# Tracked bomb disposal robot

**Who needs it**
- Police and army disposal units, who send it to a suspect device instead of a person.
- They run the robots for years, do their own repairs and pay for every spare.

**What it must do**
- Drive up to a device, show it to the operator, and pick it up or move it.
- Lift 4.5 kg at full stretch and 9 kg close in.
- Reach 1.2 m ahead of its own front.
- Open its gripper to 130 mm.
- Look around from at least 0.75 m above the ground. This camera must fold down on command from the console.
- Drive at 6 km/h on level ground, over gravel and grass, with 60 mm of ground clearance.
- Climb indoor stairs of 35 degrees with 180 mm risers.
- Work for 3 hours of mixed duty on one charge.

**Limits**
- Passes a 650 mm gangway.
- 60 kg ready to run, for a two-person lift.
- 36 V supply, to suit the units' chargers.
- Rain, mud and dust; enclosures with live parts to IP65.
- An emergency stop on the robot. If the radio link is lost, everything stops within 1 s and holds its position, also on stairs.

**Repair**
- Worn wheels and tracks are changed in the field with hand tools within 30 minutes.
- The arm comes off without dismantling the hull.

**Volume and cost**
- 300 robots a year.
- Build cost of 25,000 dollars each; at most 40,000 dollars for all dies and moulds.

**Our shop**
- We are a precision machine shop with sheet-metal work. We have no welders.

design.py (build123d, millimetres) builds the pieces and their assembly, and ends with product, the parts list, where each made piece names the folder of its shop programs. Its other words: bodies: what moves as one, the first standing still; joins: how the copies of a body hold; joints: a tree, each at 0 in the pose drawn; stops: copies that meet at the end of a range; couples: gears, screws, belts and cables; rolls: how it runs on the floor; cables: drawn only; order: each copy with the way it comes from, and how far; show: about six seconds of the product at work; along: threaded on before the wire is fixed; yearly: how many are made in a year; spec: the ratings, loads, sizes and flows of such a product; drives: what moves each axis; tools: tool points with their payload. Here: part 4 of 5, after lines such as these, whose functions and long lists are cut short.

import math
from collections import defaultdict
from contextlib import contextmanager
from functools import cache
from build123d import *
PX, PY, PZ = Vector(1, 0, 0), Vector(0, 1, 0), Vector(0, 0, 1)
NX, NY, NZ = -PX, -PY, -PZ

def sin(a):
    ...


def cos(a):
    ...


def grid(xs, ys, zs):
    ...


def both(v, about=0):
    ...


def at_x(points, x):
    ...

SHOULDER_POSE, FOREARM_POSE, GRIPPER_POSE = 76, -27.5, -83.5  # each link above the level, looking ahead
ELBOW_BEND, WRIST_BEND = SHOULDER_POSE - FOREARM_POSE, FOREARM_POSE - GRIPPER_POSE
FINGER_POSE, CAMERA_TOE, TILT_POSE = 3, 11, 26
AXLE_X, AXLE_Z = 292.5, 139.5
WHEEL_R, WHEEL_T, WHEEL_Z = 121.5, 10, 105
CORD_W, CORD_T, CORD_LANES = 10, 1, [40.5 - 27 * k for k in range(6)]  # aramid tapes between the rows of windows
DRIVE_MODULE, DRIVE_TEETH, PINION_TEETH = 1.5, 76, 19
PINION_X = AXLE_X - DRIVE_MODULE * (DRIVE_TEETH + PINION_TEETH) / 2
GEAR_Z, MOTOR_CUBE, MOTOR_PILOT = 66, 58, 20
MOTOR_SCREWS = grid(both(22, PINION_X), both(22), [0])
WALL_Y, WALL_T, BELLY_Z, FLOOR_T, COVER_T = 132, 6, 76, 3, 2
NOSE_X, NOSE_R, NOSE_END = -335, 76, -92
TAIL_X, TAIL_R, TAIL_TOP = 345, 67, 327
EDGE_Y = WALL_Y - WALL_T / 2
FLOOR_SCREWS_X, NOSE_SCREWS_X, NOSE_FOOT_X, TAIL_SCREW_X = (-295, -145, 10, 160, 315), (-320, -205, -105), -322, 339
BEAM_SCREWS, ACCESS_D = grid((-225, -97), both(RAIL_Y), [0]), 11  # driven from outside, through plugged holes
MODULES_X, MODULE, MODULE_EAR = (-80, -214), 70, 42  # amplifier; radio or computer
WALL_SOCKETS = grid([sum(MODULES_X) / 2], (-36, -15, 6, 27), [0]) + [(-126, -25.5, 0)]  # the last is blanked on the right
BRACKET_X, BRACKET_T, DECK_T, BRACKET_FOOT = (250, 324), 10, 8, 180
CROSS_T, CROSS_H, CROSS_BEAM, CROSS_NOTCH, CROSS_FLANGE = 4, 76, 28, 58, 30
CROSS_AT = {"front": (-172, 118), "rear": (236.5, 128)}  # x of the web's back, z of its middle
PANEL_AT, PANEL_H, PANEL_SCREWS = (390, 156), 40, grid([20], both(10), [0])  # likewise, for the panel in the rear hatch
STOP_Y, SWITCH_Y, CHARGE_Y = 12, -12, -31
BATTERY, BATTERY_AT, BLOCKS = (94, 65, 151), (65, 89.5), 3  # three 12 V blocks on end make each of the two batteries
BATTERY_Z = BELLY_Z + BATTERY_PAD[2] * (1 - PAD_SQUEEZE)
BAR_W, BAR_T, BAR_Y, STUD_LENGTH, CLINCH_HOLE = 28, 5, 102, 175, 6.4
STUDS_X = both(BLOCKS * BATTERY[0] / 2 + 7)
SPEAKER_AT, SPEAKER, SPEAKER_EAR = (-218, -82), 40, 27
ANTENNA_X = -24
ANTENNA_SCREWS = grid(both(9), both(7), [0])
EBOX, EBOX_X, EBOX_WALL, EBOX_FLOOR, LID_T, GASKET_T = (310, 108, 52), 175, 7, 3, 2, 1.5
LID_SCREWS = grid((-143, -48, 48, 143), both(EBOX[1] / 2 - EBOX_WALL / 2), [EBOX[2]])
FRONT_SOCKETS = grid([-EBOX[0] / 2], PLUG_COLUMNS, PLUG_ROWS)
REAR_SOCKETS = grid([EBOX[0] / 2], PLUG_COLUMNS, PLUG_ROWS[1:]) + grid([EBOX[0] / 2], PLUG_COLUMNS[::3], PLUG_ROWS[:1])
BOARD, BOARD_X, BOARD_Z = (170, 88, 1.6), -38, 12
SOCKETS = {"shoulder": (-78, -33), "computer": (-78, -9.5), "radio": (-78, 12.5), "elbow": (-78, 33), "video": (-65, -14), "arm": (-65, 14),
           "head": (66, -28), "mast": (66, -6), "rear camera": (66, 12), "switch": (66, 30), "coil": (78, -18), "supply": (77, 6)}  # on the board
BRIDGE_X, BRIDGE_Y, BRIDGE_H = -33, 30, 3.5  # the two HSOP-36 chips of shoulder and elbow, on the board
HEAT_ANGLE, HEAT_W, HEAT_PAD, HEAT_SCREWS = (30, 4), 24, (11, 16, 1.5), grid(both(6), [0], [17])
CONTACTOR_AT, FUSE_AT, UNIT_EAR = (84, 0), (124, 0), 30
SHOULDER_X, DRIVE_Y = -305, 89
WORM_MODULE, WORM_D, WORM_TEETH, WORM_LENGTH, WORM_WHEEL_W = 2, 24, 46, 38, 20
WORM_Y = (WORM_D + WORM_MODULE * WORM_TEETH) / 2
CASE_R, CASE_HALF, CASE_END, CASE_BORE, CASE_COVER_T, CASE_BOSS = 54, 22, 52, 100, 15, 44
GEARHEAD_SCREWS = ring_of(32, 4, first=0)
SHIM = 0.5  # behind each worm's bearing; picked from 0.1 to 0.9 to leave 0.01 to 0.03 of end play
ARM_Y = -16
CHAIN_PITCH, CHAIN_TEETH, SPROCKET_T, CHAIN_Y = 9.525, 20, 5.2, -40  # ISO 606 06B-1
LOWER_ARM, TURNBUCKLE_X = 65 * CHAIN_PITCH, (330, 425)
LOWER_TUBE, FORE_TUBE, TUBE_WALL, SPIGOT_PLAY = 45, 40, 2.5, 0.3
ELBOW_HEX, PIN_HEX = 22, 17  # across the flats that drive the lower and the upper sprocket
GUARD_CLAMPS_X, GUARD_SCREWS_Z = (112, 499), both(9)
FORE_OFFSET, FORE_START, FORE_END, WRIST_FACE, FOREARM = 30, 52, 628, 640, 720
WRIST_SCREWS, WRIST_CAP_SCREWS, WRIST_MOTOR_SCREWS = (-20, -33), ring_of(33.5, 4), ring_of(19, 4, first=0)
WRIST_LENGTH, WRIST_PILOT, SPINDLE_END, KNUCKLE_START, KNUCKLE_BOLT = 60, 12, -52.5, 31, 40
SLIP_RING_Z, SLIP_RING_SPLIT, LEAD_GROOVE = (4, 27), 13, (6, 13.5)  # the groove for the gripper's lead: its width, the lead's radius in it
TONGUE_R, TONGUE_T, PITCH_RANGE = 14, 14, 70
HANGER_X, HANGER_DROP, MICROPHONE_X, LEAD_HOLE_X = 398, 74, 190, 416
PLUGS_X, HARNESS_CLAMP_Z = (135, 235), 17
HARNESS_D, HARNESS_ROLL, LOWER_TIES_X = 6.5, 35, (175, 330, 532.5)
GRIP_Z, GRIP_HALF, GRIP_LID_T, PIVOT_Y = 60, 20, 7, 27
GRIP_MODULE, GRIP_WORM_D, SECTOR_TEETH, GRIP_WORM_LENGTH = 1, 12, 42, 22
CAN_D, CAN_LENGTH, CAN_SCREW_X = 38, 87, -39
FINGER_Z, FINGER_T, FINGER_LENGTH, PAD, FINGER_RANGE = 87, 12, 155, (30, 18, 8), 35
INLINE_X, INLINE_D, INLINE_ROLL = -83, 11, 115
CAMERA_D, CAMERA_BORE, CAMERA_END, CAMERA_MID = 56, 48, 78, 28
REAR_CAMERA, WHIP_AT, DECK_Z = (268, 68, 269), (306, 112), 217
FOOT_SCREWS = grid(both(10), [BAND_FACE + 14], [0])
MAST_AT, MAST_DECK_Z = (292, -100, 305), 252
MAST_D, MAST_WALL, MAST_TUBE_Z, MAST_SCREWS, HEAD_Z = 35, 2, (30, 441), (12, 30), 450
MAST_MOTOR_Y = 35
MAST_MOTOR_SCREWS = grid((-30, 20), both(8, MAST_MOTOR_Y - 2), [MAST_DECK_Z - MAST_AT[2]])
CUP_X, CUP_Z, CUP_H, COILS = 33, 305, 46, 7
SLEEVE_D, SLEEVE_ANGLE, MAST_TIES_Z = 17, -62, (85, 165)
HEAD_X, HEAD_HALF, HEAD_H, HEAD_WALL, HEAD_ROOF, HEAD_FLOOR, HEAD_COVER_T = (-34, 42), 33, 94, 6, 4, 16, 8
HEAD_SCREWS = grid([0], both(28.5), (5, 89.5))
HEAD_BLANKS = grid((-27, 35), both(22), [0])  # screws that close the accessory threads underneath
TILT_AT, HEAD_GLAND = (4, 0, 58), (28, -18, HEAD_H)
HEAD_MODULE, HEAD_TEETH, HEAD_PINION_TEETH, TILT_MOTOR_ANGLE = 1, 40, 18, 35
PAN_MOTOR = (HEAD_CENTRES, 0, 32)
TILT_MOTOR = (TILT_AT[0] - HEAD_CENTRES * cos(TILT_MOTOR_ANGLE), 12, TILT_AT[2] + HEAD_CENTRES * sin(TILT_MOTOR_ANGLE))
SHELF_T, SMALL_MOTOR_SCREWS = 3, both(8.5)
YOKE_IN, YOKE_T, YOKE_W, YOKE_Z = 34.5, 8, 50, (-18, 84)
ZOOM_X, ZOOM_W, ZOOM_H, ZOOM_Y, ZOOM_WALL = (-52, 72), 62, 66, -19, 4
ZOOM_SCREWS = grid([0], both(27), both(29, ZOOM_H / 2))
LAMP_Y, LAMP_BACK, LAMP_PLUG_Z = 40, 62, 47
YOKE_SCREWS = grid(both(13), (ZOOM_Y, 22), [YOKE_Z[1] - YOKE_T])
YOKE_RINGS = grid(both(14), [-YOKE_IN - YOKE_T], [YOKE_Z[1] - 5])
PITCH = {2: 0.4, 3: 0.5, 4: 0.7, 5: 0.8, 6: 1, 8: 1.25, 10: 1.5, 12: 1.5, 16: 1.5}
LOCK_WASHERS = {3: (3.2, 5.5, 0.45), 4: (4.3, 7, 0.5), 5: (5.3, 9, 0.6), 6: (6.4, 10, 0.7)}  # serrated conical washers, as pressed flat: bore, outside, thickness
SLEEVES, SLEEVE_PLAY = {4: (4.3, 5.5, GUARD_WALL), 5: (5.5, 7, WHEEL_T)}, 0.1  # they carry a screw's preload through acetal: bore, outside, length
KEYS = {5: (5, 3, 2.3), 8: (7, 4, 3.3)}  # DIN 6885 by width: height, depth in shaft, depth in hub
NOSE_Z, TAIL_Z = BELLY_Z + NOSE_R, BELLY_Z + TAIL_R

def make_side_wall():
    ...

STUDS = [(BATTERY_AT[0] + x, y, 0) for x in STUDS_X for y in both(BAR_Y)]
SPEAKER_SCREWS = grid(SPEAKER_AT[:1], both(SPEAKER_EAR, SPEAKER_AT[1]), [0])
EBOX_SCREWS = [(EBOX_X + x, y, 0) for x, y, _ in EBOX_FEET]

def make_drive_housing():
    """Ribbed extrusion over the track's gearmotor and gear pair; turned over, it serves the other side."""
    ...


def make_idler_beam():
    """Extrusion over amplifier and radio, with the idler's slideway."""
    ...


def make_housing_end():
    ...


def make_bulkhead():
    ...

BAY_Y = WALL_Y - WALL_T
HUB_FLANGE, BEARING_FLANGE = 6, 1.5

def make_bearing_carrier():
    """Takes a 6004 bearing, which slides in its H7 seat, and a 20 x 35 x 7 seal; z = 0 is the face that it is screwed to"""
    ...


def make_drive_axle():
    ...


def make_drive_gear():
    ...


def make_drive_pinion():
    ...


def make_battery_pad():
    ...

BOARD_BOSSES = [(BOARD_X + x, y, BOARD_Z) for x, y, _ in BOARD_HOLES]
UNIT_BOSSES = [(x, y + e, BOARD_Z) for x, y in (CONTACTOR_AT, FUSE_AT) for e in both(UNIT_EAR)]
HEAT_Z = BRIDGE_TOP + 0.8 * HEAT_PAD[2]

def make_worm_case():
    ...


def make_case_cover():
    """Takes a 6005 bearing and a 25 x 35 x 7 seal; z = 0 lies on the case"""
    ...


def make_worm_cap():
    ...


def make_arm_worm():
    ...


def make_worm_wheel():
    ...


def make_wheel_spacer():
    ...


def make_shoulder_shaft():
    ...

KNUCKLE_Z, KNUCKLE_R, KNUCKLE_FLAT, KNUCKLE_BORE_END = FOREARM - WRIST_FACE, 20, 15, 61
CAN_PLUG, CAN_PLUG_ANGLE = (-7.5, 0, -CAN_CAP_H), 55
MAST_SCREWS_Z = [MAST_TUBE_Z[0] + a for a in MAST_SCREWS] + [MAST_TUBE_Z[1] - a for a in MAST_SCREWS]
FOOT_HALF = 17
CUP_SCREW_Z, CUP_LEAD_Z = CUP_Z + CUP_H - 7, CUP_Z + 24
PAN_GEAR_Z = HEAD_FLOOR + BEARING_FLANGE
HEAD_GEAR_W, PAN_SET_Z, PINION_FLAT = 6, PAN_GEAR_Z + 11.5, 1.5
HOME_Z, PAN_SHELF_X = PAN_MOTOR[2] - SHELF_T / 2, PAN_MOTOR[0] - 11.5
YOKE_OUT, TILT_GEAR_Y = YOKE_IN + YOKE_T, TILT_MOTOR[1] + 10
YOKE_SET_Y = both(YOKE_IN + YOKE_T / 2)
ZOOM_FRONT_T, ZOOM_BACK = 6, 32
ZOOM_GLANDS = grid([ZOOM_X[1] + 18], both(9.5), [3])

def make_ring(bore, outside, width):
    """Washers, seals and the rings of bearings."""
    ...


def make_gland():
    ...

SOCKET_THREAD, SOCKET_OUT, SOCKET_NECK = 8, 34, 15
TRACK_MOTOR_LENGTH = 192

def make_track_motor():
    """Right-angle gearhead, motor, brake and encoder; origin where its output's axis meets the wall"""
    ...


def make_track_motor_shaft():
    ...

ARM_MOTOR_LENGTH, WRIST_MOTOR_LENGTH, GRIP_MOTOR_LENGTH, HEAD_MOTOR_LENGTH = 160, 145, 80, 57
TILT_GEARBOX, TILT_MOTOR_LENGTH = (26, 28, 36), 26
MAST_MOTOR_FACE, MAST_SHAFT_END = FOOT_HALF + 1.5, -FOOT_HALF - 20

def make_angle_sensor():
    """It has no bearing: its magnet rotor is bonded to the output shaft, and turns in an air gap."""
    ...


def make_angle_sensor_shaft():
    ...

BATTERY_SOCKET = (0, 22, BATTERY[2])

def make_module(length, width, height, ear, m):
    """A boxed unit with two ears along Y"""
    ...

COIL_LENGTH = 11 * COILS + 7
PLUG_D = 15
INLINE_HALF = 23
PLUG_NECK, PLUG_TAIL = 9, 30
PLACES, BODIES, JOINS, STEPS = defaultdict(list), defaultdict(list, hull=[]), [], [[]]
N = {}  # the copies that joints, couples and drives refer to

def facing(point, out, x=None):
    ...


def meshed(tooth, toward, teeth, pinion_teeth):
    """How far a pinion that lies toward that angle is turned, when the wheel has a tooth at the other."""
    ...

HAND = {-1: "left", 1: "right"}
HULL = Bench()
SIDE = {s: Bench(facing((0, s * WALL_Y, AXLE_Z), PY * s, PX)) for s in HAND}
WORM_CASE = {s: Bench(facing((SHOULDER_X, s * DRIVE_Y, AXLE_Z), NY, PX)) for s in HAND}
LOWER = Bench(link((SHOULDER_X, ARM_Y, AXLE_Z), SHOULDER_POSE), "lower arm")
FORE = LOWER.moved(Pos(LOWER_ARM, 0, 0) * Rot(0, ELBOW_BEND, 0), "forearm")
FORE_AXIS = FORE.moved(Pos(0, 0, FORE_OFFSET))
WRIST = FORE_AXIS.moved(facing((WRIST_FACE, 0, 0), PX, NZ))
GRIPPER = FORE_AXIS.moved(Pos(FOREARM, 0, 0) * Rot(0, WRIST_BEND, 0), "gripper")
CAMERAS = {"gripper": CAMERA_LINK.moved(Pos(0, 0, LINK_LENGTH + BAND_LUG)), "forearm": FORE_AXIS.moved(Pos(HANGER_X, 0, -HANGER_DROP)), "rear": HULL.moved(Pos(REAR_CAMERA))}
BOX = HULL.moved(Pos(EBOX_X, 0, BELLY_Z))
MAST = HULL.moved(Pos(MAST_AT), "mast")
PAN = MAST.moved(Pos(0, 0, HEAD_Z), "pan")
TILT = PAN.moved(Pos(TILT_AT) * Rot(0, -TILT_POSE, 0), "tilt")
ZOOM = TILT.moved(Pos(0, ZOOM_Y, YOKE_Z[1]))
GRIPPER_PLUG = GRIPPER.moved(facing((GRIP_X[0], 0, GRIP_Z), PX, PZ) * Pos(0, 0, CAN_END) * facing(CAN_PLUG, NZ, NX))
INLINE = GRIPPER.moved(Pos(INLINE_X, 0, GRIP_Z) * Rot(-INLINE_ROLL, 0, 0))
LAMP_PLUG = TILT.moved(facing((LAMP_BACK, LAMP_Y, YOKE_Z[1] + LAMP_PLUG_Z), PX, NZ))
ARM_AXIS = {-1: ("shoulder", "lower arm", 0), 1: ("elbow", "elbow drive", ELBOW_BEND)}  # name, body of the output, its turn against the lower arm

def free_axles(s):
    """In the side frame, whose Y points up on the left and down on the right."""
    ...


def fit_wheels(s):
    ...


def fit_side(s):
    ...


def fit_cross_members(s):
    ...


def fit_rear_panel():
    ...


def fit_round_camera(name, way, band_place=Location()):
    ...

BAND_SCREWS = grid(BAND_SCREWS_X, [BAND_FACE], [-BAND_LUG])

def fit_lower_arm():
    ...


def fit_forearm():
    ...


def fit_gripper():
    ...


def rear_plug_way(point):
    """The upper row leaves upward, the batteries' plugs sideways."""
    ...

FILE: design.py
def fit_electronics():
    with BOX.group("electronics", PZ, 40):
        BOX.put("Electronics box")
        BOX.screws("Bulkhead socket", FRONT_SOCKETS, NX)
        for point in REAR_SOCKETS:
            BOX.put("Angled socket", facing(point, PX, rear_plug_way(point)), PX, 14)
        with BOX.group("board", PZ, 60):
            board = BOX.put("Power board", Pos(BOARD_X, 0, BOARD_Z))
            for y in both(BRIDGE_Y):
                BOX.put("Bridge chip", Pos(BOARD_X + BRIDGE_X, y, BOARD_Z + BOARD[2]), travel=10, solder=board)
        BOX.screws("Cap screw M3x8", BOARD_BOSSES, PZ, BOARD[2])
        for s in HAND:
            wall = BOX.moved(Pos(BOARD_X + BRIDGE_X, s * (EBOX[1] / 2 - EBOX_WALL), HEAT_Z) * Rot(0, 0, 90 + 90 * s))
            with wall.group(f"{HAND[s]} heat bracket", PZ, 45):
                bracket = wall.put("Heat bracket")
                wall.put("Thermal pad", Pos(0, EBOX[1] / 2 - EBOX_WALL - BRIDGE_Y, -HEAT_PAD[2]), NZ, 10, glue=bracket)
            wall.screws("Countersunk screw M4x12", HEAT_SCREWS, NY, EBOX_WALL)
        for piece, at in (("Contactor", CONTACTOR_AT), ("Fuse holder", FUSE_AT)):
            BOX.put(piece, Pos(*at, BOARD_Z))
        BOX.screws("Cap screw M3x10", UNIT_BOSSES, PZ, 3)
        BOX.put("Box gasket", Pos(0, 0, EBOX[2]), travel=10)


def fit_box_lid():
    """It goes on in the finished robot, and comes off the same way for the fuses: under the mast's motor, down between the batteries, and back under the cross member."""
    lid = BOX.moved(Pos(0, 0, EBOX[2] + 0.85 * GASKET_T))
    STEPS[-1].append({"put": [lid.copy("Box lid")], "path": [[0, 0, 3], [-103, 0, 0], [0, 0, 104], [-130, 0, 0], [0, 0, 200]]})
    for s in HAND:
        screws = [lid.copy("Button screw M3x8", Pos(x, y, LID_T)) for x, y, _ in LID_SCREWS if y * s > 0]
        STEPS[-1].append({"put": screws, "path": [[0, 0, 14], [0, -s * 30, 0], [0, 0, 260]]})


def fit_floor():
    floor = HULL.moved(Pos(0, 0, BELLY_Z))
    with floor.group("floor", NZ, 200):
        sheet = floor.put("Floor")
        JOINS.extend([nut, sheet, "press"] for nut in floor.screws("Clinch nut", STUDS, NZ, FLOOR_T))
        for s in HAND:
            floor.put("Battery pad", Pos(BATTERY_AT[0], s * (BATTERY_AT[1] + 6), 0), travel=10, glue=sheet)
            floor.put("Battery tray", Pos(BATTERY_AT[0], s * BATTERY_AT[1], 0) * Rot(0, 0, 90 + 90 * s), travel=20, glue=sheet)
        fit_electronics()
        floor.short_screws("Button screw M4x10", EBOX_SCREWS, NZ, FLOOR_T)
        floor.put("Loudspeaker", Pos(*SPEAKER_AT, 0), travel=10)
        floor.screws("Button screw M5x14", SPEAKER_SCREWS, NZ, FLOOR_T)
        floor.screws("Lock nut M5", SPEAKER_SCREWS, PZ, 3)
        floor.screws("Battery stud", STUDS, PZ, -FLOOR_T - 2)
    floor.screws("Button screw M3x8", grid(FLOOR_SCREWS_X, both(EDGE_Y), [0]), NZ, FLOOR_T)


def battery_block(s, k):
    """Counted from the front; its socket lies toward the middle of the hull."""
    return HULL.moved(Pos(BATTERY_AT[0] + (k - (BLOCKS - 1) / 2) * BATTERY[0], s * BATTERY_AT[1], BATTERY_Z) * Rot(0, 0, 90 + 90 * s))


def fit_battery(s):
    """The blocks go in at the front of the bay and slide back, under the mast's motor."""
    for k in reversed(range(BLOCKS)):
        STEPS[-1].append({"put": [battery_block(s, k).copy("Battery")], "path": [[0, 0, 1], *[[-k * BATTERY[0], 0, 0]] * (k > 0), [0, 0, 220]]})
    bar = HULL.moved(Pos(BATTERY_AT[0], s * BAR_Y, BATTERY_Z + BATTERY[2]))
    with bar.group(f"{HAND[s]} battery bar", PZ, 80):
        bar.put("Battery bar")
        if s > 0:
            foot = bar.moved(Pos(ANTENNA_X, 0, 0))
            foot.put("Thick antenna", Pos(0, 0, BAR_T), travel=10)
            foot.screws("Countersunk screw M3x12", ANTENNA_SCREWS, NZ)
    bar.screws("Lock nut M5", grid(STUDS_X, [0], [BAR_T]), PZ)


def fit_covers():
    HULL.put("Front cover", Pos(NOSE_X, 0, NOSE_Z) * Rot(0, 0, 180), NX, 330)
    HULL.short_screws("Button screw M3x8", grid(NOSE_SCREWS_X, both(EDGE_Y), [NOSE_Z + NOSE_R]), PZ, COVER_T)
    tail = Pos(TAIL_X, 0, TAIL_Z)
    with HULL.group("rear cover", PX, 100):
        cover = HULL.put("Rear cover", tail)
        HULL.put("Flap", tail, Vector(sin(30), 0, -cos(30)), 20, glue=cover)
        HULL.put("Strap", tail, Vector(sin(145), 0, -cos(145)), 20, glue=cover)
    HULL.short_screws("Button screw M3x8", grid([TAIL_SCREW_X], both(EDGE_Y), [TAIL_Z + TAIL_R]), PZ, COVER_T)
    HULL.short_screws("Button screw M3x8", grid((NOSE_FOOT_X, TAIL_SCREW_X), both(EDGE_Y), [BELLY_Z]), NZ, COVER_T)


def fit_head_motor(name, piece, motor, out, tooth, toward):
    """A cover of the pan box, with the gear motor and pinion on its shelf."""
    with PAN.group(f"{name} cover", out, 45, last=out * cos(toward) + PZ * sin(toward)):
        cover = PAN.put(f"{name.capitalize()} cover")
        turned = meshed(tooth, toward, HEAD_TEETH, HEAD_PINION_TEETH)
        N[name, "motor"] = motor.unit(piece, f"{piece} shaft", Location(), f"{name} pinion", NZ, 20, turned)
        motor.screws("Cap screw M2x6", grid([0], SMALL_MOTOR_SCREWS, [SHELF_T]), PZ)
        N[name, "pinion"] = motor.put("Head pinion", Pos(0, 0, 10) * Rot(0, 0, turned), travel=12, body=f"{name} pinion", glue=N[name, "motor"][1])
        if name == "pan":
            PAN.put("Home switch", facing((PAN_SHELF_X, 0, HOME_Z), NX, PY), NX, 10, glue=cover)
    PAN.screws("Cap screw M3x12", at_x(HEAD_SCREWS, HEAD_X[out.X > 0]), out, HEAD_COVER_T - 3)


def fit_yoke():
    with TILT.group("yoke", PZ, 110):
        TILT.put("Yoke")
        with ZOOM.group("zoom camera", PZ, 20):
            ZOOM.put("Zoom housing")
            ZOOM.put("Zoom block", way=PX, travel=150)
            with ZOOM.group("zoom front", NX, 20):
                front = ZOOM.put("Zoom front")
                ZOOM.put("Zoom window", facing((ZOOM_X[0], 0, ZOOM_H / 2), NX), PX, 10, glue=front)
            ZOOM.screws("Button screw M3x12", at_x(ZOOM_SCREWS, ZOOM_X[0]), NX, ZOOM_FRONT_T)
            ZOOM.put("Zoom back", way=PX, travel=20)
            ZOOM.screws("Button screw M3x12", at_x(ZOOM_SCREWS, ZOOM_X[1]), PX, ZOOM_FRONT_T)
            for point in ZOOM_GLANDS:
                ZOOM.screws("Cable gland", [point], NZ)
        TILT.put("Lamp", Pos(0, LAMP_Y, YOKE_Z[1]), travel=20)
        LAMP_PLUG.put("Lamp plug", travel=10)
        TILT.screws("Button screw M4x20", [p for p in YOKE_SCREWS if p[1] == ZOOM_Y], NZ)
        TILT.screws("Button screw M4x16", [p for p in YOKE_SCREWS if p[1] != ZOOM_Y], NZ)
    TILT.put("Tilt shaft", facing((0, 0, 0), PY, NX), NY, 100)
    TILT.screws("Set screw M5x20", grid([24.4], YOKE_SET_Y, [0]), PX)
    TILT.ring_screws("Ring screw M4x10", YOKE_RINGS, NY, NZ)


def fit_head():
    fixed, gear = PAN.moved(body="mast"), TILT.moved(facing((0, TILT_GEAR_Y, 0), NY, NX))
    tilt_motor = PAN.moved(facing(TILT_MOTOR, PY, NX))
    from_inside = lambda names: STEPS[-1].append({"put": names, "path": [PAN.way(PZ * 14), PAN.way(PX * 70)]})
    with PAN.group("head", PZ, 60):
        box = PAN.put("Pan box")
        PAN.bearing("F6804", facing((0, 0, 7 - BEARING_FLANGE), NZ), box, "mast", NZ)
        from_inside([fixed.copy("Pan spacer", Pos(0, 0, 7 - BEARING_FLANGE))])
        upper = Pos(0, 0, PAN_GEAR_Z - 7)
        from_inside(rings := [PAN.copy("Bearing F6804 outer", upper), fixed.copy("Bearing F6804 inner", upper)])
        JOINS.append([rings[0], box, "press"])
        with fixed.group("pan gear", PX, 80):
            N["pan gear"] = fixed.put("Pan gear", Pos(0, 0, PAN_GEAR_Z + 4.5))
            fixed.put("Home magnet", facing((12.9, 0, HOME_Z), PX), PX, 10, glue=N["pan gear"])
        fixed.put("Pan spindle", way=NZ)
        fixed.screws("Set screw M4x5", [(-14.5, 0, PAN_SET_Z)], NX)
        PAN.screws("Cable gland", [HEAD_GLAND], PZ)
        PAN.screws("Button screw M3x6", HEAD_BLANKS, NZ)
        for out in (PY, NY):
            PAN.bearing("F6800", facing(Vector(TILT_AT) + out * (HEAD_HALF - 4), out), box, "tilt", out)
        N["tilt gear"] = gear.copy("Tilt gear")
        PAN.step([N["tilt gear"]], NX, 80)
        fit_head_motor("tilt", "Tilt motor", tilt_motor, NX, -TILT_POSE, TILT_MOTOR_ANGLE)
        fit_yoke()
        gear.screws("Set screw M4x5", [(-9.4, 0, 7)], NX)
        fit_head_motor("pan", "Head motor", PAN.moved(facing(PAN_MOTOR, NZ, PX)), PX, 0, 0)


MAST_SHAFT, SLEEVE_SIDE = facing((0, 0, 0), NY, PX), Vector(cos(SLEEVE_ANGLE), sin(SLEEVE_ANGLE), 0)


def fit_mast_base():
    base = MAST.moved(body="hull")
    with HULL.group("mast base", PZ, 80):
        HULL.put("Mast bracket", Pos(0, -BAY_Y, MAST_DECK_Z))
        N["mast motor"] = [base.copy("Mast motor"), MAST.copy("Mast motor shaft", MAST_SHAFT)]
        base.step(N["mast motor"], PZ, 20)
        base.screws("Button screw M5x16", MAST_MOTOR_SCREWS, NZ, BRACKET_T)


def fit_rear_deck():
    with HULL.group("rear deck", PZ, 80):
        HULL.put("Rear deck", Pos(sum(BRACKET_X), BAY_Y, DECK_Z) * Rot(0, 0, 180))
        foot = HULL.moved(Pos(*REAR_CAMERA[:2], DECK_Z))
        foot.put("Camera foot", travel=10)
        foot.short_screws("Button screw M4x8", FOOT_SCREWS, PZ, 3)
        fit_round_camera("rear", NY).screws("Cap screw M4x16", BAND_SCREWS, PY, 3)
        HULL.put("Thin antenna", Pos(*WHIP_AT, DECK_Z), travel=15)


def fit_mast():
    with MAST.group("mast", NY, 70):
        MAST.put("Mast foot")
        mast_tube = MAST.put("Mast tube")
        fit_head()
        for out in (PX, NX):
            MAST.short_screws("Button screw M4x8", grid([0], [0], MAST_SCREWS_Z), out, MAST_D / 2)
        cup = MAST.put("Cable cup", way=PX, travel=20)
        MAST.short_screws("Button screw M4x10", [(math.sqrt((MAST_D / 2 - MAST_WALL) ** 2 - (LOCK_WASHERS[4][1] / 2) ** 2), 0, CUP_SCREW_Z)], NX, travel=50)
        MAST.put("Blanking plug", facing((-MAST_D / 2, 0, CUP_SCREW_Z), NX), NX, 10, press=mast_tube)
        MAST.put("Coiled lead", Pos(CUP_X, 0, CUP_Z), NZ, 20, press=cup)
        for z in MAST_TIES_Z:
            JOINS.append([MAST.wind("Mast tie", facing((0, 0, z), SLEEVE_SIDE, PZ)), mast_tube, "tie"])
    MAST.put("Clutch cap", MAST_SHAFT * Pos(0, 0, FOOT_HALF), NY, 30)
    MAST.screws("Bright cap screw M8x35", [(0, -FOOT_HALF - 38, 0)], NY)


for hand_side in HAND:
    fit_side(hand_side)
    fit_cross_members(hand_side)
fit_lower_arm()
fit_floor()
fit_rear_panel()
fit_forearm()
fit_covers()
fit_gripper()
fit_mast()
for hand_side in HAND:
    fit_battery(hand_side)
    fit_wheels(hand_side)
fit_box_lid()

# ================================================================ product
ALUMINIUM, SHEET, EXTRUDED = "aluminium 6061-T6", "aluminium 5052-H32", "aluminium 6063-T6"
BLACK, TUBE_BLACK, BRIGHT, PAINT = "#1b1c20 anodised", "#1d1d29 anodised", "aluminium", "#1b1c20 paint"
MADE = {
    (ALUMINIUM, BLACK): ["Side wall", "Housing end", "Bulkhead", "Beam end", "Mast bracket", "Rear deck", "Idler hub", "Roller hub", "Drive hub", "Idler slide", "Roller bracket",
                         "Jack block", "Battery bar", "Bearing carrier", "Electronics box", "Worm case", "Case cover", "Worm cap", "Motor plate", "Shoulder hub", "Elbow fork", "Elbow head",
                         "Guard clamp", "Wrist housing", "Knuckle", "Harness clamp", "Camera hanger", "Gripper tongue", "Gripper case", "Gripper lid", "Thrust cap", "Finger", "Motor can", "Can cap",
                         "Camera link", "Camera band", "Camera foot", "Mast foot", "Clutch cap", "Cable cup", "Pan spindle", "Pan box", "Pan cover", "Tilt cover", "Yoke",
                         "Zoom housing", "Zoom front", "Zoom back", "Hub cap"],
    (ALUMINIUM, TUBE_BLACK): ["Lower tube", "Forearm tube", "Mast tube"],
    (ALUMINIUM, BRIGHT): ["Camera shell", "Camera bezel", "Wrist cap", "Heat bracket"],
    (ALUMINIUM, "#4a5560 anodised"): ["Camera ring"],
    (EXTRUDED, BLACK): ["Drive housing", "Idler beam"],
    (SHEET, PAINT): ["Floor", "Front cover", "Rear cover", "Cross member", "Battery tray", "Box lid", "Rear panel"],
    ("acetal (POM)", "#1e2022 plastic"): ["Sprocket", "Idler", "Roller", "Chain guard"],
    ("rubber NR", "#2a2d30 rubber"): ["Track", "Finger pad"],
    ("rubber EPDM", "black rubber"): ["Flap", "Box gasket", "Battery pad"],
    ("aluminium 7075-T6", BRIGHT): ["Stub axle"],
    # Bar of 420 and of 42CrMo4 comes quenched and tempered, with a yield strength of 600 MPa or more.
    ("stainless steel 420", "stainless steel"): ["Drive axle", "Shoulder shaft", "Elbow shaft", "Elbow pin", "Wrist spindle", "Left finger pin", "Right finger pin"],
    ("stainless steel 303", "stainless steel"): ["Tilt shaft", "Wheel spacer", "Hub spacer", "Pan spacer"],
    ("alloy steel 42CrMo4", "steel"): ["Drive gear", "Drive pinion", "Arm worm", "Gripper worm"],
    ("phosphor bronze", "bronze"): ["Pan gear", "Tilt gear"],
    ("steel C45", "blackened steel"): ["Drive sprocket"],
    ("stainless steel 303", "steel"): ["Head pinion"],
    ("FR4", "green"): ["Power board"],
}
PIECES = {name: {"folder": name.lower().replace(" ", "_"), "material": material, "finish": finish} for (material, finish), names in MADE.items() for name in names}

# Screws are 10.9, the bright ones A4-80; all have a locking patch. Ball bearings are sealed (2RS), except those inside the greased worm cases.
# Extrusions, end plates, cases and their covers go on with flange sealant, which is not drawn
STANDARD = {"Cap screw": "ISO4762", "Button screw": "ISO7380", "Countersunk screw": "ISO10642", "Set screw": "ISO4026", "Bright screw": "ISO7380", "Bright cap screw": "ISO4762",
            "Lock nut": "ISO10511", "Washer": "ISO7089", "Dowel": "ISO2338"}
for name in PLACES:
    kind, _, size = name.rpartition(" ")
    if kind in STANDARD:
        PIECES[name] = {"bought": f"{STANDARD[kind]} {size}", "finish": "stainless steel" if kind.startswith("Bright") or kind == "Dowel" else "#232428 zinc flake steel"}
    elif kind == "Key":
        PIECES[name] = {"bought": f"parallel key DIN 6885 A {size[0]} x {KEYS[int(size[0])][0]} x {size[2:]}", "material": "steel C45", "finish": "steel"}
for size, sold_as in {"6004": "BEARING 6004", "6005": "BEARING 6005", "6800": "BEARING 6800", "6803": "BEARING 6803",
                      "7002": "angular contact ball bearing 7002, 15 x 32 x 9", "71800": "angular contact ball bearing 71800, 10 x 19 x 5",
                      "719-8": "angular contact ball bearing 719/8, 8 x 19 x 6",
                      "F6804": "flanged ball bearing F6804-2RS stainless, 20 x 32 x 7", "F6800": "flanged ball bearing F6800-2RS stainless, 10 x 19 x 5"}.items():
    for ring in ("outer", "inner"):
        PIECES[f"Bearing {size} {ring}"] = {"bought": sold_as, "finish": "stainless steel"} | ({} if sold_as.startswith("BEARING") else {"material": "bearing steel 100Cr6"})


def tapped(points, out, m, depth):
    return [{"male": False, "d": m, "pitch": PITCH[m], "from": list(p), "to": list(Vector(p) - out * depth)} for p in points]


def threaded(d, pitch, start, end, male=True):
    return [{"male": male, "d": d, "pitch": pitch, "from": [0, 0, start], "to": [0, 0, end]}]


def bought(name, sold_as, grams, material=ALUMINIUM, finish=PAINT, threads=None):
    PIECES[name] = {"bought": sold_as, "grams": grams, "material": material, "finish": finish} | ({"threads": threads} if threads else {})


def motor_unit(name, sold_as, grams, shaft_grams, threads, shaft_threads=None):
    bought(name, sold_as, grams, threads=threads)
    bought(f"{name} shaft", sold_as, shaft_grams, "stainless steel 420", "steel", shaft_threads)

motor_unit("Track motor", "right-angle brushless gear motor 36 V 400 W, 6:1, 8 N m at 480 rpm, 670 rpm free, with spring-applied brake and encoder", 3000, 45,
           tapped([(x - PINION_X, y, 0) for x, y, _ in MOTOR_SCREWS], NZ, 6, 13))
for name, clutch in (("Arm motor", 8.2), ("Elbow motor", 5)):
    motor_unit(name, f"planetary DC gear motor 36 V 100 W, 4000 rpm, 32:1, 6.3 N m, with slip clutch of {clutch} N m, spring-applied brake and encoder", 1060, 19,
               tapped(GEARHEAD_SCREWS, PZ, 4, 9))
motor_unit("Wrist motor", "planetary DC gear motor 36 V 20 W, 456:1, 8 N m, with spring-applied brake and encoder", 500, 10, tapped(WRIST_MOTOR_SCREWS, PZ, 3, 7))
motor_unit("Gripper motor", "planetary DC gear motor 36 V 20 W, 53:1, 1.3 N m, with encoder", 190, 6, tapped(WRIST_MOTOR_SCREWS, PZ, 3, 7))
for name, sold_as, grams in (("Head motor", "planetary DC gear motor 36 V 4 W, 231:1, 1 N m, with encoder", 110),
                             ("Tilt motor", "self-locking worm gear motor 36 V 6 W, 400:1, 1 N m, with potentiometer", 120)):
    motor_unit(name, sold_as, grams, 3, tapped(grid([0], SMALL_MOTOR_SCREWS, [0]), PZ, 2, 5))
motor_unit("Mast motor", "self-locking worm gear motor 36 V 25 W, 1500:1, 25 N m, with potentiometer", 1050, 130, tapped(MAST_MOTOR_SCREWS, NZ, 5, 12),
           tapped([(0, 0, -MAST_SHAFT_END)], PZ, 8, 20))
motor_unit("Angle sensor", "sealed Hall angle sensor 5 V, 360 degrees", 35, 5, None)
for name, grams in (("Slip ring", 45), ("Slip ring rotor", 15)):
    bought(name, "sealed through-bore slip ring 16 x 40, 8 ways of 2 A and an index contact", grams)
# At 128 N m the flanks of a throated wheel bear 380 MPa, and those of a sector 390 MPa at 12 N m (ISO 14521).
bought("Worm wheel", "throated worm wheel, module 2, 46 teeth, for a worm of 24, rim CuSn12Ni on a steel hub, bore 25 with two keyways", 640, "phosphor bronze", "bronze")
bought("Worm sector", "throated worm wheel, module 1, 42 teeth, for a worm of 12, CuSn12Ni, bore 10, cut to a sector", 48, "phosphor bronze", "bronze")
bought("Pilot bush", "steel-backed PTFE plain bush ISO 3547, 25 x 28 x 15", 14, "steel DC01", "bronze")
bought("Elbow bush", "steel-backed PTFE flanged plain bush ISO 3547, 20 x 23 x 11.5", 12, "steel DC01", "bronze")
bought("Arm shim", f"shim washer 25 x 32 x {SHIM}", 1, "steel DC01", "steel")
bought("Gripper shim", f"shim washer 15 x 19 x {SHIM}", 0.4, "steel DC01", "steel")
bought("Track cord", f"woven aramid tape {CORD_W} x {CORD_T}, 8 kN, dipped for bonding to rubber", 20, "fabric", "#b89b2e fabric")
bought("Strap", "polyester webbing 38 x 2", 10, "fabric", "#25272b fabric")
bought("Bridge chip", "motor driver DRV8432, HSOP-36 with top slug, 3 W", 2, "bakelite", "black plastic")
bought("Thermal pad", "thermal pad 11 x 16 x 1.5, 6 W/m K", 1, "silicone", "grey rubber")
bought("Home switch", "Hall switch 5 V, TO-92 flat", 0.2, "bakelite", "black plastic")
PIECES["Home magnet"] = {"bought": "MAGNET 3x2"}
bought("Splice washer", "large washer DIN 9021, 4.3 x 12 x 1", 0.8, "stainless steel 304", "stainless steel")
bought("Battery", "lithium iron phosphate block 12.8 V 8 Ah, 25 A, 40 A peak, 151 x 65 x 94, protected for three in series, with 40 A fuse and sealed socket", 1100, "ABS", "#b9a48a plastic")
bought("Battery stud", f"threaded rod DIN 976 M5 x {STUD_LENGTH}", 22, "stainless steel 304", "stainless steel", threaded(5, PITCH[5], 0, STUD_LENGTH))
bought("Loudspeaker", "weatherproof loudspeaker 8 ohm 2 W", 60, "ABS", "black plastic")
bought("Track amplifier", "brushless servo amplifier 36 V 20 A, 40 A peak, with brake output and CAN", 330)
bought("Computer", "embedded computer with video encoder and network switch 12 V 12 W", 380)
bought("Radio", "data and video radio transceiver 12 V 10 W", 400)
bought("Contactor", "sealed contactor 48 V 80 A, coil 12 V 2 W, with return stud", 130, "PA6-GF30", "black plastic")
bought("Fuse holder", "fuse block 58 V with main fuse 60 A, branch fuses 2 x 25 A, 2 x 10 A and 3 A, and return bus bar", 70, "PA6-GF30", "black plastic")
bought("Camera module", "fixed-focus camera module with infrared LED ring 12 V 2 W", 70, "ABS", "black plastic")
bought("Camera window", "glass window 43.8 x 3", 11, "glass", "clear")
bought("Zoom window", "glass window 41.8 x 3", 10, "glass", "clear")
bought("Zoom block", "colour block camera, 26x optical zoom, 12 V 4 W", 230, threads=tapped([(x, 0, ZOOM_WALL) for x, y, _ in YOKE_SCREWS if y == ZOOM_Y], NZ, 4, 10))
bought("Lamp", "dimmable white and infrared LED lamp 12 V 10 W", 380, threads=tapped([(x, y - LAMP_Y, 0) for x, y, _ in YOKE_SCREWS if y != ZOOM_Y], NZ, 4, 10)
       + tapped([(LAMP_BACK, 0, LAMP_PLUG_Z)], PX, 8, 7))
bought("Thick antenna", "video antenna with spring base", 420, "PA6-GF30", "#17181a plastic", tapped(ANTENNA_SCREWS, NZ, 3, 9))
bought("Thin antenna", "data antenna with spring base", 260, "PA6-GF30", "#2c3037 plastic", threaded(8, PITCH[8], 0, -DECK_T))
bought("Coiled lead", "coiled cable, 14 cores, with moulded plug", 90, "TPU", "black plastic")
bought("Arm plug", "sealed round cable plug and socket, 14 pins", 35, "PA6", "black plastic")
bought("Inline plug", "sealed round cable plug and socket M8, 8 pins", 12, "brass C360", "nickel")
for name, angle in (("Gripper plug", CAN_PLUG_ANGLE), ("Lamp plug", 90)):
    bought(name, f"bulkhead socket M8 with moulded {angle} degree plug, 6 pins", 12, "TPU", "#d9b21c plastic", threaded(8, PITCH[8], 0, -5))
bought("Microphone", "weatherproof electret microphone", 15, "PA6", "black plastic")
for name in ("Cable tie", "Arm tie", "Mast tie", "Can tie"):
    bought(name, "cable tie 4.6 x 200", 1, "PA6", "black plastic")
for name in ("Grommet", "Blanking plug"):
    bought(name, f"rubber {name.lower()} for a 9 mm hole", 1, "rubber EPDM", "black rubber")
bought("Access plug", f"rubber blanking plug for an {ACCESS_D} mm hole", 1, "rubber EPDM", "black rubber")
bought("Chain", "roller chain ISO 606 06B-1, pitch 9.525, 140 links, closed by an M6 turnbuckle with lock nuts", 600, "steel C45", "blackened steel")
bought("Chain sprocket", f"sprocket 06B-1, 20 teeth, hexagon bore {PIN_HEX} with set screw hole", 200, "steel C45", "blackened steel", tapped([(0, 20, -7)], PY, 5, 20 - PIN_HEX / 2))
for length in (10, 20):
    bought(f"Ring screw M4x{length}", f"thumb screw M4 x {length} with pull ring", 8, "stainless steel 304", "stainless steel", threaded(4, PITCH[4], 0, -length))
for m, (bore, outside, thick) in LOCK_WASHERS.items():
    bought(f"Lock washer M{m}", f"serrated conical lock washer {bore} x {outside} x {thick}, zinc flake coated", round(0.005 * outside * (outside - bore), 2), "spring steel", "#232428 zinc flake steel")
for name, m, grams in (("Guard sleeve", 4, 0.2), ("Wheel sleeve", 5, 1.2)):
    bought(name, "compression limiter sleeve {} x {} x {}".format(*SLEEVES[m]), grams, "stainless steel 304", "stainless steel")
bought("Lock pin", "detent pin 5 x 32", 10, "stainless steel 304", "stainless steel")
bought("Axle washer", "shim washer DIN 988, 20 x 23.5 x 2", 2, "stainless steel 304", "stainless steel")
bought("Sealing washer", "bonded sealing washer 5.3 x 13 x 1", 1, "stainless steel 304", "stainless steel")
for bore, outside, width in ((17, 23, 3), (20, 35, 7), (25, 35, 7)):
    bought(f"Shaft seal {bore}", f"radial lip seal {bore} x {outside} x {width}", width, "rubber NBR", "black rubber")
PIECES["Cable gland"] = {"bought": "GLAND M12", "finish": "#8a8f96 plastic"}
bought("Gland plug", "blanking plug M16 x 1.5 with seal", 3, "PA6", "#8a8f96 plastic", threaded(16, PITCH[16], 0, -6))
for name, kind in (("Bulkhead socket", "straight"), ("Angled socket", "angled")):
    bought(name, f"sealed, keyed bulkhead socket M16 x 1.5 with {kind} cable plug, from 2 x 40 A + 2 pins to 14 x 3 A", 16, "PA6-GF30", "black plastic",
           threaded(16, PITCH[16], 0, -SOCKET_THREAD))
bought("Stop button", "sealed emergency stop button, latching, normally closed, 30 V 3 A, bushing M16 x 1", 25, "PA6", "#c0281e plastic", threaded(16, 1, 0, -11))
bought("Charge socket", "sealed charging socket 48 V 10 A with cap, bushing M16 x 1", 12, "PA6-GF30", "black plastic", threaded(16, 1, 0, -11))
bought("Ring nut", "panel nut M16 x 1", 1, "PA6-GF30", "black plastic", threaded(16, 1, 0, 3, male=False))
PIECES["Clinch nut"] = {"bought": "CLINCH M5"}
bought("Clinch lock nut", f"self-clinching lock nut M5 with nylon ring, for a hole of {CLINCH_HOLE}, zinc plated", 2, "steel C45", "steel", threaded(5, PITCH[5], -1.5, 5.2, male=False))
bought("Main switch", "sealed toggle switch 48 V 3 A, bushing M6 x 0.75", 6, "PA6", "black plastic", threaded(6, 0.75, -3, 5))
bought("Panel nut", "panel nut M6 x 0.75", 0.3, "brass C360", "nickel", threaded(6, 0.75, 0, 1.6, male=False))


def hinge(name, on, bench, point, axis, moves=None, **words):
    return {"name": name, "type": "hinge", "on": on, "moves": moves or name, "at": bench.at(*point), "axis": bench.way(axis), **words}


def gears(follows, drive, ratio, *between):
    return {"follows": follows, "drive": drive, "ratio": ratio, "between": list(between)}


def drive(joint, by, rated, peak, speed, **words):
    return {"joint": joint, "by": by, "rated": rated, "peak": peak, "speed": speed, **words}


ORIGIN = (0, 0, 0)
PITCH_ENDS = [-WRIST_BEND, PITCH_RANGE - WRIST_BEND]
# The elbow's whole range is free only with the lower arm leaning forward; the mast folds flat only with its camera looking along it.
# Where arm and head could meet, the controller keeps them apart.
JOINTS = [
    hinge("shoulder", "hull", LOWER, ORIGIN, NY, "lower arm", range=[-8 - SHOULDER_POSE, 172 - SHOULDER_POSE]),
    hinge("elbow", "lower arm", FORE, ORIGIN, NY, "forearm", range=[ELBOW_BEND - 165, ELBOW_BEND + 105], after={"shoulder": -25}),
    hinge("elbow drive", "hull", LOWER, (0, CHAIN_Y, 0), NY),
    hinge("shoulder worm", "hull", WORM_CASE[-1], (0, WORM_Y, 0), PX),
    hinge("elbow worm", "hull", WORM_CASE[1], (0, WORM_Y, 0), PX),
    hinge("wrist", "forearm", WRIST, ORIGIN, PZ),
    hinge("wrist pitch", "wrist", GRIPPER, ORIGIN, PY, "gripper", range=PITCH_ENDS, holds_by=[N["knuckle"], N["tongue"]]),
    hinge("fingers", "gripper", GRIPPER, (0, PIVOT_Y, GRIP_Z), PZ, "left finger", range=[-FINGER_POSE, FINGER_RANGE - FINGER_POSE]),
    hinge("right finger", "gripper", GRIPPER, (0, -PIVOT_Y, GRIP_Z), NZ),
    hinge("gripper worm", "gripper", GRIPPER, (0, 0, GRIP_Z), PX),
    hinge("mast", "hull", MAST, ORIGIN, NY, range=[0, 90], after={"tilt": TILT_POSE + 90, "pan": -12}),
    hinge("pan", "mast", PAN, ORIGIN, PZ, range=[-180, 180]),
    hinge("pan pinion", "pan", PAN, PAN_MOTOR, PZ),
    hinge("tilt", "pan", TILT, ORIGIN, PY, range=[TILT_POSE - 45, TILT_POSE + 90]),
    hinge("tilt pinion", "pan", PAN, TILT_MOTOR, PY),
]
COUPLES = [
    gears("shoulder worm", "shoulder", -WORM_TEETH, N["shoulder", "worm"], N["shoulder", "wheel"]),
    {"follows": "elbow drive", "drive": "elbow", "between": [N["lower sprocket"], N["upper sprocket"]], "belt": N["chain"]},
    gears("elbow worm", "elbow drive", -WORM_TEETH, N["elbow", "worm"], N["elbow", "wheel"]),
    gears("gripper worm", "fingers", -SECTOR_TEETH, N["gripper worm"], N["left finger"]),
    gears("right finger", "gripper worm", -1 / SECTOR_TEETH, N["right finger"], N["gripper worm"]),
    gears("pan pinion", "pan", HEAD_TEETH / HEAD_PINION_TEETH, N["pan", "pinion"], N["pan gear"]),
    gears("tilt pinion", "tilt", -HEAD_TEETH / HEAD_PINION_TEETH, N["tilt", "pinion"], N["tilt gear"]),
]
# Torques: the gear motor's, times the last stage, at 45% for a worm, 95% for a gear pair or the chain. Speeds are those without load.
# Peaks are those at each bridge's current limit. The elbow's limit and slip clutch are the lower, and keep the chain's pull under 3.3 kN.
# Fingers, mast and tilt have no brake: their worms hold them.
DRIVES = [
    drive("shoulder", N["shoulder", "motor"], 128, 170, 16, brake=True),
    drive("elbow", N["elbow", "motor"], 75, 100, 16, brake=True, **{"with": "shoulder"}),
    drive("wrist", N["wrist motor"], 8, 10.5, 63, brake=True),
    drive("fingers", N["gripper motor"], 24, 28, 15),
    drive("mast", N["mast motor"], 25, 35, 15),
    drive("pan", N["pan", "motor"], 2, 3, 70),
    drive("tilt", N["tilt", "motor"], 2, 3, 45),
]
for hand_side, hand in HAND.items():
    forward = PZ * -hand_side
    JOINTS += [hinge(f"{hand} track", "hull", SIDE[hand_side], (AXLE_X, 0, WHEEL_Z), forward, f"{hand} sprocket"),
               hinge(f"{hand} pinion", "hull", SIDE[hand_side], (PINION_X, 0, GEAR_Z), forward),
               hinge(f"{hand} idler", "hull", SIDE[hand_side], (-AXLE_X, 0, WHEEL_Z), forward),
               hinge(f"{hand} roller", "hull", SIDE[hand_side], (*free_axles(hand_side)["roller"], WHEEL_Z), forward)]
    COUPLES += [gears(f"{hand} pinion", f"{hand} track", -DRIVE_TEETH / PINION_TEETH, N[hand, "pinion"], N[hand, "gear"])]
    COUPLES += [{"follows": f"{hand} {wheel}", "drive": f"{hand} track", "between": [N[hand, wheel], N[hand, "sprocket"]], "belt": N[hand, "track"]} for wheel in ("idler", "roller")]
    DRIVES += [drive(f"{hand} track", N[hand, "motor"], 30, 60, 1000, brake=True)]


# ================================================================ cables
# Supply: two 36 V 307 Wh batteries in parallel, each of three fused blocks that its harness puts in series (2 x 4 mm2); 60 A main fuse. Behind it:
#   motor bus 36 V, 45 A (75 A peak), through the contactor and branch fuses: 25 A to each track amplifier (17 A, 33 A peak; 2 x 2.5 mm2), 10 A to the board's drivers;
#   logic bus 36 V, 1.5 A, through a 3 A fuse and the main switch: 12 V 2 A (computer, radio, contactor coil), 12 V 1.7 A (cameras, lamps), 5 V 0.2 A (controller, sensors);
#   the charging socket, through a 10 A fuse.
# Track motors, their brakes and encoders, and the arm's angle sensors: each side's amplifier, which talks to the board by CAN in its supply cable.
# Bridges on the board, each with its own current limit: shoulder 4.8 A, elbow 2.8 A, mast 1.25 A, wrist 0.94 A, gripper 0.78 A, pan and tilt 0.21 A.
# The brakes of shoulder, elbow and wrist have an output each, from the motor bus. Brakes, encoders and potentiometers run in their motors' cables.
# Zero: angle sensors on shoulder and elbow, potentiometers on mast and tilt, the slip ring's index on the wrist, the home switch on pan; the fingers find theirs by closing.
# Cameras and microphone: the computer, by the cameras' harness and the video cable. The loudspeaker has its own lead to it.
# The gripper's motor and camera are fed through the slip ring, so the wrist turns without end.
# Stop: the stop button in the coil's circuit, the main switch, or the watchdog 0.5 s after the link is lost drops the contactor, and all brakes fall in.
# Every harness is made on the bench, and plugs into sockets in the walls of the electronics box and of the hull.
CABLES = []
GLAND_OUT, POWER_D, CORES_D = 22, 9.5, 6.5  # a power cable with its sheath, and its bare cores inside a housing
PLUGGED = None  # in a route: a plug and socket lie here


def lead(d, *route, finish="black rubber"):
    """A route is of (bench, point), or (bench, point, direction) where the direction matters."""
    for k, stop in enumerate(route):
        if stop is PLUGGED:
            return lead(d, *route[:k], finish=finish), lead(d, *route[k + 1:], finish=finish)
    points = [Vector(bench.at(*point)) for bench, point, *_ in route]
    runs = [(b - a).normalized() for a, b in zip(points, points[1:])]
    ways = [(a + b).normalized() for a, b in zip(runs[:1] + runs, runs + runs[-1:])]
    CABLES.append({"d": d, "finish": finish,
                   "through": [[bench.body, list(at), bench.way(given[0]) if given else list(way)] for (bench, _, *given), at, way in zip(route, points, ways)]})


def on(bench, *points):
    return [(bench, point) for point in points]


def leaving(bench, point, out):
    """Out through a gland."""
    return [(bench, Vector(point) + out * along, out) for along in (-8, GLAND_OUT)]


def plugged(bench, point, out, tail=None):
    """Out through a bulkhead socket and its plug; tail: the way in which an angled plug points."""
    end = out * SOCKET_NECK + tail * (SOCKET_OUT - 10) if tail else out * SOCKET_OUT
    return [(bench, Vector(point) - out * SOCKET_THREAD, out), PLUGGED, (bench, Vector(point) + end, tail or out)]


def back(route):
    return [stop and (*stop[:2], *[-way for way in stop[2:]]) for stop in route[::-1]]


def socket(name, way=PZ):
    x, y = SOCKETS[name]
    return BOX, (BOARD_X + x - 4 * (way == NX), y, BOARD_Z + (6 if way == NX else 11)), way


def into_sponson(s, row, toward):
    """Through a socket of the side wall, to the unit in front of it or behind it."""
    x, z, _ = WALL_SOCKETS[row]
    unit = MODULES_X[toward == NX] - toward.X * MODULE / 2
    return back(plugged(HULL, (x, s * BAY_Y, AXLE_Z + z), PY * -s)) + [(HULL, (unit, s * (WALL_Y + 25), AXLE_Z + max(z, -30)), toward)]


def into_plug(bench, angle):
    way = Vector(sin(angle), 0, cos(angle))
    return bench, PZ * PLUG_NECK + way * PLUG_TAIL, -way


def from_camera(name):
    camera = CAMERAS[name]
    return [(camera, (CAMERA_MID - along, 0, 0), NX) for along in (50, CAMERA_END + GLAND_OUT)]


def run_hull_cables():
    front = {(k // 2, k % 2): plugged(BOX, point, NX) for k, point in enumerate(FRONT_SOCKETS)}  # by column from the left, and row from below
    rear = [plugged(BOX, point, PX, rear_plug_way(point)) for point in REAR_SOCKETS]
    (contactor, _), (fuse, _), top = CONTACTOR_AT, FUSE_AT, BOARD_Z + 24
    for s, outer, inner in ((-1, 0, 1), (1, 3, 2)):
        sockets = [Vector(battery_block(s, k).at(*BATTERY_SOCKET)) + PZ * 5.5 for k in range(BLOCKS)]
        for a, b in zip(sockets, sockets[1:]):
            lead(POWER_D, (HULL, a + PX * 7, PX), (HULL, b - PX * 7, PX))
        inside, _, outside = back(rear[4 + (s > 0)])[::-1]
        lead(POWER_D, (HULL, sockets[-1] + PX * 7, PX), (HULL, sockets[-1] + PX * 48, PX), *on(HULL, (246, s * 66, 200), (258, s * 70, 145), (284, s * 76, 102), (326, s * 86, 93)), outside)
        lead(CORES_D, inside, (BOX, (fuse + 11, s * 19, 22), NX))
        (inside, _, outside), (wall, _, *sponson) = front[outer, 1], into_sponson(s, 1, PX)
        lead(CORES_D, (BOX, (fuse - 11, s * 20, 26), NX), *on(BOX, (102, s * 32, 26), (62, s * 37, 27), (0, s * 36, 41), (-110, s * 35, 41)), inside)
        lead(POWER_D, outside, *on(HULL, (-85, s * 38, 116), (-132, s * 54, 123)), wall)
        lead(CORES_D, *sponson)
        lead(6, socket("radio" if s > 0 else "computer", NX), *front[inner, 0], *on(HULL, (-85, s * 18, 88), (-138, s * 56, 98)), *into_sponson(s, 0, NX))
        motor_end = SHOULDER_X + CASE_END + 6 + ARM_MOTOR_LENGTH
        lead(6, socket(ARM_AXIS[s][0], NX), *front[outer, 0], *on(HULL, (-66, s * 42, 96), (-96, s * 76, 125)), (HULL, (motor_end - 20, s * DRIVE_Y, AXLE_Z + WORM_Y - 19), PZ))
        lead(9, *[(SIDE[s], (x, 0, MOTOR_CUBE / 2), PX) for x in (MODULES_X[0] + MODULE / 2, PINION_X - MOTOR_CUBE / 2 - TRACK_MOTOR_LENGTH)])
        lead(3, (SIDE[s], (SHOULDER_X + 15, 0, 10), PX), *on(SIDE[s], (-268, 0, 28), (-245, 0, 52), (-185, 0, 52)), (SIDE[s], (MODULES_X[0] - MODULE / 2, 0, 26), PX))
    for y, z, finish in ((8, top - 6, "red rubber"), (0, top - 6, "red rubber"), (-10, top - 12, "black rubber")):  # to the contactor, back to the branch fuses, and the return
        lead(5.5, (BOX, (fuse - 11, y, z)), (BOX, (contactor + 22, y, z)), finish=finish)
    lead(5, (BOX, (fuse - 4, 8, top), PZ), (BOX, (contactor + 20, 8, 46), NX), (BOX, (contactor - 24, 8, 46), NX), socket("supply")[:2] + (NZ,), finish="red rubber")  # both feeds and the return
    lead(2.5, (BOX, (contactor - 22, -18, 34), NX), socket("coil")[:2] + (NZ,))
    lead(2.5, (BOX, (fuse + 11, 6, 26), PX), rear[2][0])  # the charging socket's pair
    x, z = PANEL_AT
    lead(5, socket("switch"), (BOX, (56, 22, 46), PX), (BOX, (112, 18, 46), PX), *rear[2], (HULL, (352, 6, 176)), (HULL, (x - 22, STOP_Y, z + 7.5), NZ))
    for y, reach in ((SWITCH_Y, CROSS_T + 15), (CHARGE_Y, 18)):
        lead(3, (HULL, (x - 30, STOP_Y, z), NX), (HULL, (x - 37, (STOP_Y + y) / 2, z + y / 4), NY), (HULL, (x - reach, y, z), PX))
    lead(6, socket("video"), *front[1, 1], *on(HULL, (-95, -20, 104), (-158, -50, 130)), *into_sponson(-1, 2, NX))
    lead(4, (HULL, (SPEAKER_AT[0] + 16, SPEAKER_AT[1] + SPEAKER / 2, 88), PY), (HULL, (CROSS_AT["front"][0] - 4, -44, 116), PX), (HULL, (-136, -58, 113)), *into_sponson(-1, 4, NX))
    lead(4, *back(into_sponson(1, 2, NX)), *on(HULL, (-124, 68, 148), (-92, 58, 172), (-86, 62, 224), (-55, 82, 242)), (HULL, (BATTERY_AT[0] + ANTENNA_X - 17, BAR_Y, 243), PX))
    lead(4, *back(into_sponson(1, 3, NX)), *on(HULL, (-128, 80, 163), (-106, 112, 166), (-85, 120, 190), (-83, 120.5, 225), (-64, 122, 240), (195, 122, 236), (232, 112, 208), (282, 104, 186)),
         (HULL, (*WHIP_AT, DECK_Z - DECK_T), PZ))
    lead(5, socket("rear camera"), (BOX, (62, 29, 43), PX), (BOX, (120, 32, 41), PX), *rear[3], *on(HULL, (330, 46, 172), (260, 52, 196), (184, 48, 236), (166, 60, 262)),
         *back(from_camera("rear")))
    lead(5, socket("mast"), (BOX, (54, -8, 46), PX), (BOX, (108, -6, 46), PX), *rear[1], *on(HULL, (328, -26, 174), (270, -42, 190), (205, -44, 232)),
         (HULL, (MAST_AT[0] - 92, MAST_AT[1] + MAST_MOTOR_Y + 16, MAST_DECK_Z + 25), NY))
    return front[2, 1], rear[0]


def run_mast_cables(plug):
    foot, beside = (HULL, (346, -42, 205), PZ), SLEEVE_SIDE * ((MAST_D + SLEEVE_D) / 2)
    lead(6.5, socket("head"), (BOX, (56, -38, 40), PX), (BOX, (112, -37, 40), PX), *plug, foot)
    lead(SLEEVE_D, foot, (HULL, (348, -62, 270)), (MAST, (28, -14, 44)), *[(MAST, beside + PZ * z, PZ) for z in MAST_TIES_Z], (MAST, (CUP_X, 0, CUP_Z - COIL_LENGTH), PZ))

    def up_the_mast(y):
        return [(MAST, (CUP_X, y, CUP_Z + 12), PZ), (MAST, (CUP_X - 13, y, CUP_LEAD_Z), NX), (MAST, (4, 8 + y, CUP_SCREW_Z), PZ),
                *[(MAST, (0, y, z), PZ) for z in (CUP_SCREW_Z + 40, HEAD_Z + PAN_GEAR_Z + 16)]]

    lead(4, *up_the_mast(0), *on(PAN, (7, -10, 46), (21, -18, 60)), *leaving(PAN, HEAD_GLAND, PZ), (PAN, (52, -26, 138)), (ZOOM, (98, -24, -58)), *back(leaving(ZOOM, ZOOM_GLANDS[0], NZ)),
         (ZOOM, (53, 0, ZOOM_H / 2), NX), finish="#5b6470 rubber")
    lead(2, *up_the_mast(3.1), *on(PAN, (12, 4, 50), (14, 4, 70)), (PAN, (PAN_MOTOR[0] - 10.4, 1, PAN_MOTOR[2] + HEAD_MOTOR_LENGTH - 6), PX))
    lead(1.5, *up_the_mast(3.1)[-1:], (PAN, (9, 3, 41), PX), (PAN, (PAN_SHELF_X - 0.8, 0, HOME_Z + 1.5), NZ))
    lead(2, *up_the_mast(-3.1), (PAN, (TILT_MOTOR[0] + 11, TILT_MOTOR[1] - TILT_GEARBOX[2] / 2, 42), NX))
    lead(4, (ZOOM, (53, 8, ZOOM_H / 2), PX), *leaving(ZOOM, ZOOM_GLANDS[1], NZ), (ZOOM, (84, 34, -40), PY), (ZOOM, (LAMP_BACK + PLUG_NECK, LAMP_Y - ZOOM_Y, -12), PZ),
         into_plug(LAMP_PLUG, 90), finish="#5b6470 rubber")


def round_tube(x, radius, roll):
    """A point beside a link's tube; roll is from the outside of the elbow toward the robot's left."""
    return x, radius * sin(roll), radius * cos(roll)


def run_arm_cables(plug):
    on_lower, on_fore, plug_r = LOWER_TUBE / 2 + HARNESS_D / 2 + 1.5, FORE_TUBE / 2 + 4.5, (FORE_TUBE + PLUG_D) / 2
    starts = ([socket("arm"), *plug, (HULL, (-100, 0, 114))], [*back(into_sponson(-1, 3, NX)), *on(HULL, (-140, -62, 160), (-132, -36, 128))])
    for k, start in enumerate(starts):  # the motors' harness, and the cameras'
        y, roll, x = -12 * k, HARNESS_ROLL + 8 - 16 * k, PLUGS_X[k]
        past_plug = [(FORE_AXIS, round_tube(112, on_fore + 1, -62), PX), (FORE_AXIS, round_tube(160, on_fore + 2, -48), PX)] * k
        lead(HARNESS_D, *start, (HULL, (CROSS_AT["front"][0], ARM_Y + 6 + y, 114), NX), (HULL, (-228, ARM_Y + 6 + y, 90), NX),
             (HULL, (-258, ARM_Y + 6 + y, 118), PZ), (LOWER, round_tube(GUARD_CLAMPS_X[0], on_lower + 4, roll), PX),
             *[(LOWER, round_tube(tie, on_lower, roll), PX) for tie in LOWER_TIES_X[:2]], (LOWER, round_tube(GUARD_CLAMPS_X[1], on_lower + 4, roll), PX),
             (LOWER, round_tube(LOWER_TIES_X[2], on_lower + 1, roll)), (LOWER, (LOWER_ARM - 56, 14 + y / 2, 44 + 4 * k)),
             (LOWER, (LOWER_ARM - 12, 2 + y, 96 - 4 * k)), (LOWER, (LOWER_ARM + 14, -21, 56 - 8 * k)), (FORE, (0, -21, 47 - 8 * k)),
             (FORE_AXIS, round_tube(46, on_fore + 2, -50 - 18 * k)), *past_plug, (FORE_AXIS, round_tube(x - 42, plug_r, 0), PX))
    motors, cameras = [(FORE_AXIS, round_tube(x + 42, plug_r, 0), PX) for x in PLUGS_X]
    along = lambda *stations: [(FORE_AXIS, round_tube(x, on_fore, roll)) for x, roll in stations]
    lead(4, motors, *along((205, 38), (300, 44), (360, 52)), (FORE_AXIS, (LEAD_HOLE_X - 18, 32, 18)), (FORE_AXIS, (LEAD_HOLE_X, FORE_TUBE / 2 + 2, 0), NY),
         (FORE_AXIS, (LEAD_HOLE_X + 2, FORE_TUBE / 2 - 8, 0)), (FORE_AXIS, (WRIST_FACE - WRIST_LENGTH - WRIST_MOTOR_LENGTH, 0, 0), PX))
    to_slip_ring = lambda roll: [*[(FORE_AXIS, round_tube(x, FORE_TUBE / 2 + 2.2, roll), PX) for x in (500, WRIST_FACE - 14)],
                                 (FORE_AXIS, round_tube(WRIST_FACE + SLIP_RING_Z[0] + 3, FORE_TUBE / 2, roll))]
    lead(4, motors, *along((205, 26), (300, 26), (420, -15)), *to_slip_ring(-16))
    lead(4, cameras, *along((330, -8), (420, 12)), *to_slip_ring(16))
    rotor, plug_ends = WRIST.moved(body="wrist"), [(INLINE, (x, 0, (CAN_D + INLINE_D) / 2), NX) for x in both(INLINE_HALF)]
    lead(4, (rotor, (LEAD_GROOVE[1], 0, KNUCKLE_START + 5), PZ), *on(rotor, (KNUCKLE_R + 3, 1, 47), (19, 18, 56), (-2, 27, 63)),
         *on(GRIPPER, (-28, 26, 16), (-36, 28, 36), (-48, 25, 48)), plug_ends[1])
    lead(4, plug_ends[0], *on(GRIPPER, (-128, 24, 36), (-160, 26, 22), (-186, 16, 12)), into_plug(GRIPPER_PLUG, CAN_PLUG_ANGLE))
    lead(4, plug_ends[0], *on(GRIPPER, (-122, 30, 54), (-128, 20, 100), (-160, 4, 132), (-182, 0, 158)), *back(from_camera("gripper")), finish="#5b6470 rubber")
    lead(4, cameras, *along((310, -60), (322, -120)), (FORE_AXIS, (300, -10, -48)), *back(from_camera("forearm")))
    lead(2.5, cameras, *along((296, -75), (275, -140)), (FORE_AXIS, (MICROPHONE_X + 26, 0, -plug_r), NX))


arm_socket, mast_socket = run_hull_cables()
run_mast_cables(mast_socket)
run_arm_cables(arm_socket)

if __name__ == "__main__":
    assembly = Compound(children=[
        *[place * make_side_wall() for place in PLACES["Side wall"]],  # Side wall
        *[place * make_battery_pad() for place in PLACES["Battery pad"]],  # Battery pad
        *[place * make_worm_case() for place in PLACES["Worm case"]],  # Worm case
        *[place * make_arm_worm() for place in PLACES["Arm worm"]],  # Arm worm
        *[place * make_worm_cap() for place in PLACES["Worm cap"]],  # Worm cap
        *[place * make_ring(25, 31.9, SHIM) for place in PLACES["Arm shim"]],  # Arm shim
        *[place * make_shoulder_shaft() for place in PLACES["Shoulder shaft"]],  # Shoulder shaft
        *[place * make_worm_wheel() for place in PLACES["Worm wheel"]],  # Worm wheel
        *[place * make_wheel_spacer() for place in PLACES["Wheel spacer"]],  # Wheel spacer
        *[place * make_case_cover() for place in PLACES["Case cover"]],  # Case cover
        *[place * make_angle_sensor() for place in PLACES["Angle sensor"]],  # Angle sensor
        *[place * make_angle_sensor_shaft() for place in PLACES["Angle sensor shaft"]],  # Angle sensor shaft
        *[place * make_bearing_carrier() for place in PLACES["Bearing carrier"]],  # Bearing carrier

        *[place * make_track_motor() for place in PLACES["Track motor"]],  # Track motor
        *[place * make_track_motor_shaft() for place in PLACES["Track motor shaft"]],  # Track motor shaft
        *[place * make_drive_pinion() for place in PLACES["Drive pinion"]],  # Drive pinion
        *[place * make_drive_axle() for place in PLACES["Drive axle"]],  # Drive axle
        *[place * make_drive_gear() for place in PLACES["Drive gear"]],  # Drive gear
        *[place * make_drive_housing() for place in PLACES["Drive housing"]],  # Drive housing
        *[place * make_housing_end() for place in PLACES["Housing end"]],  # Housing end
        *[place * make_bulkhead() for place in PLACES["Bulkhead"]],  # Bulkhead
        *[place * make_module(MODULE, MODULE, 34, MODULE_EAR, 4) for place in PLACES["Track amplifier"]],  # Track amplifier
        *[place * make_module(MODULE, MODULE, 45, MODULE_EAR, 4) for place in PLACES["Computer"]],  # Computer
        *[place * make_gland() for place in PLACES["Cable gland"]],  # Cable gland
        *[place * make_idler_beam() for place in PLACES["Idler beam"]],  # Idler beam
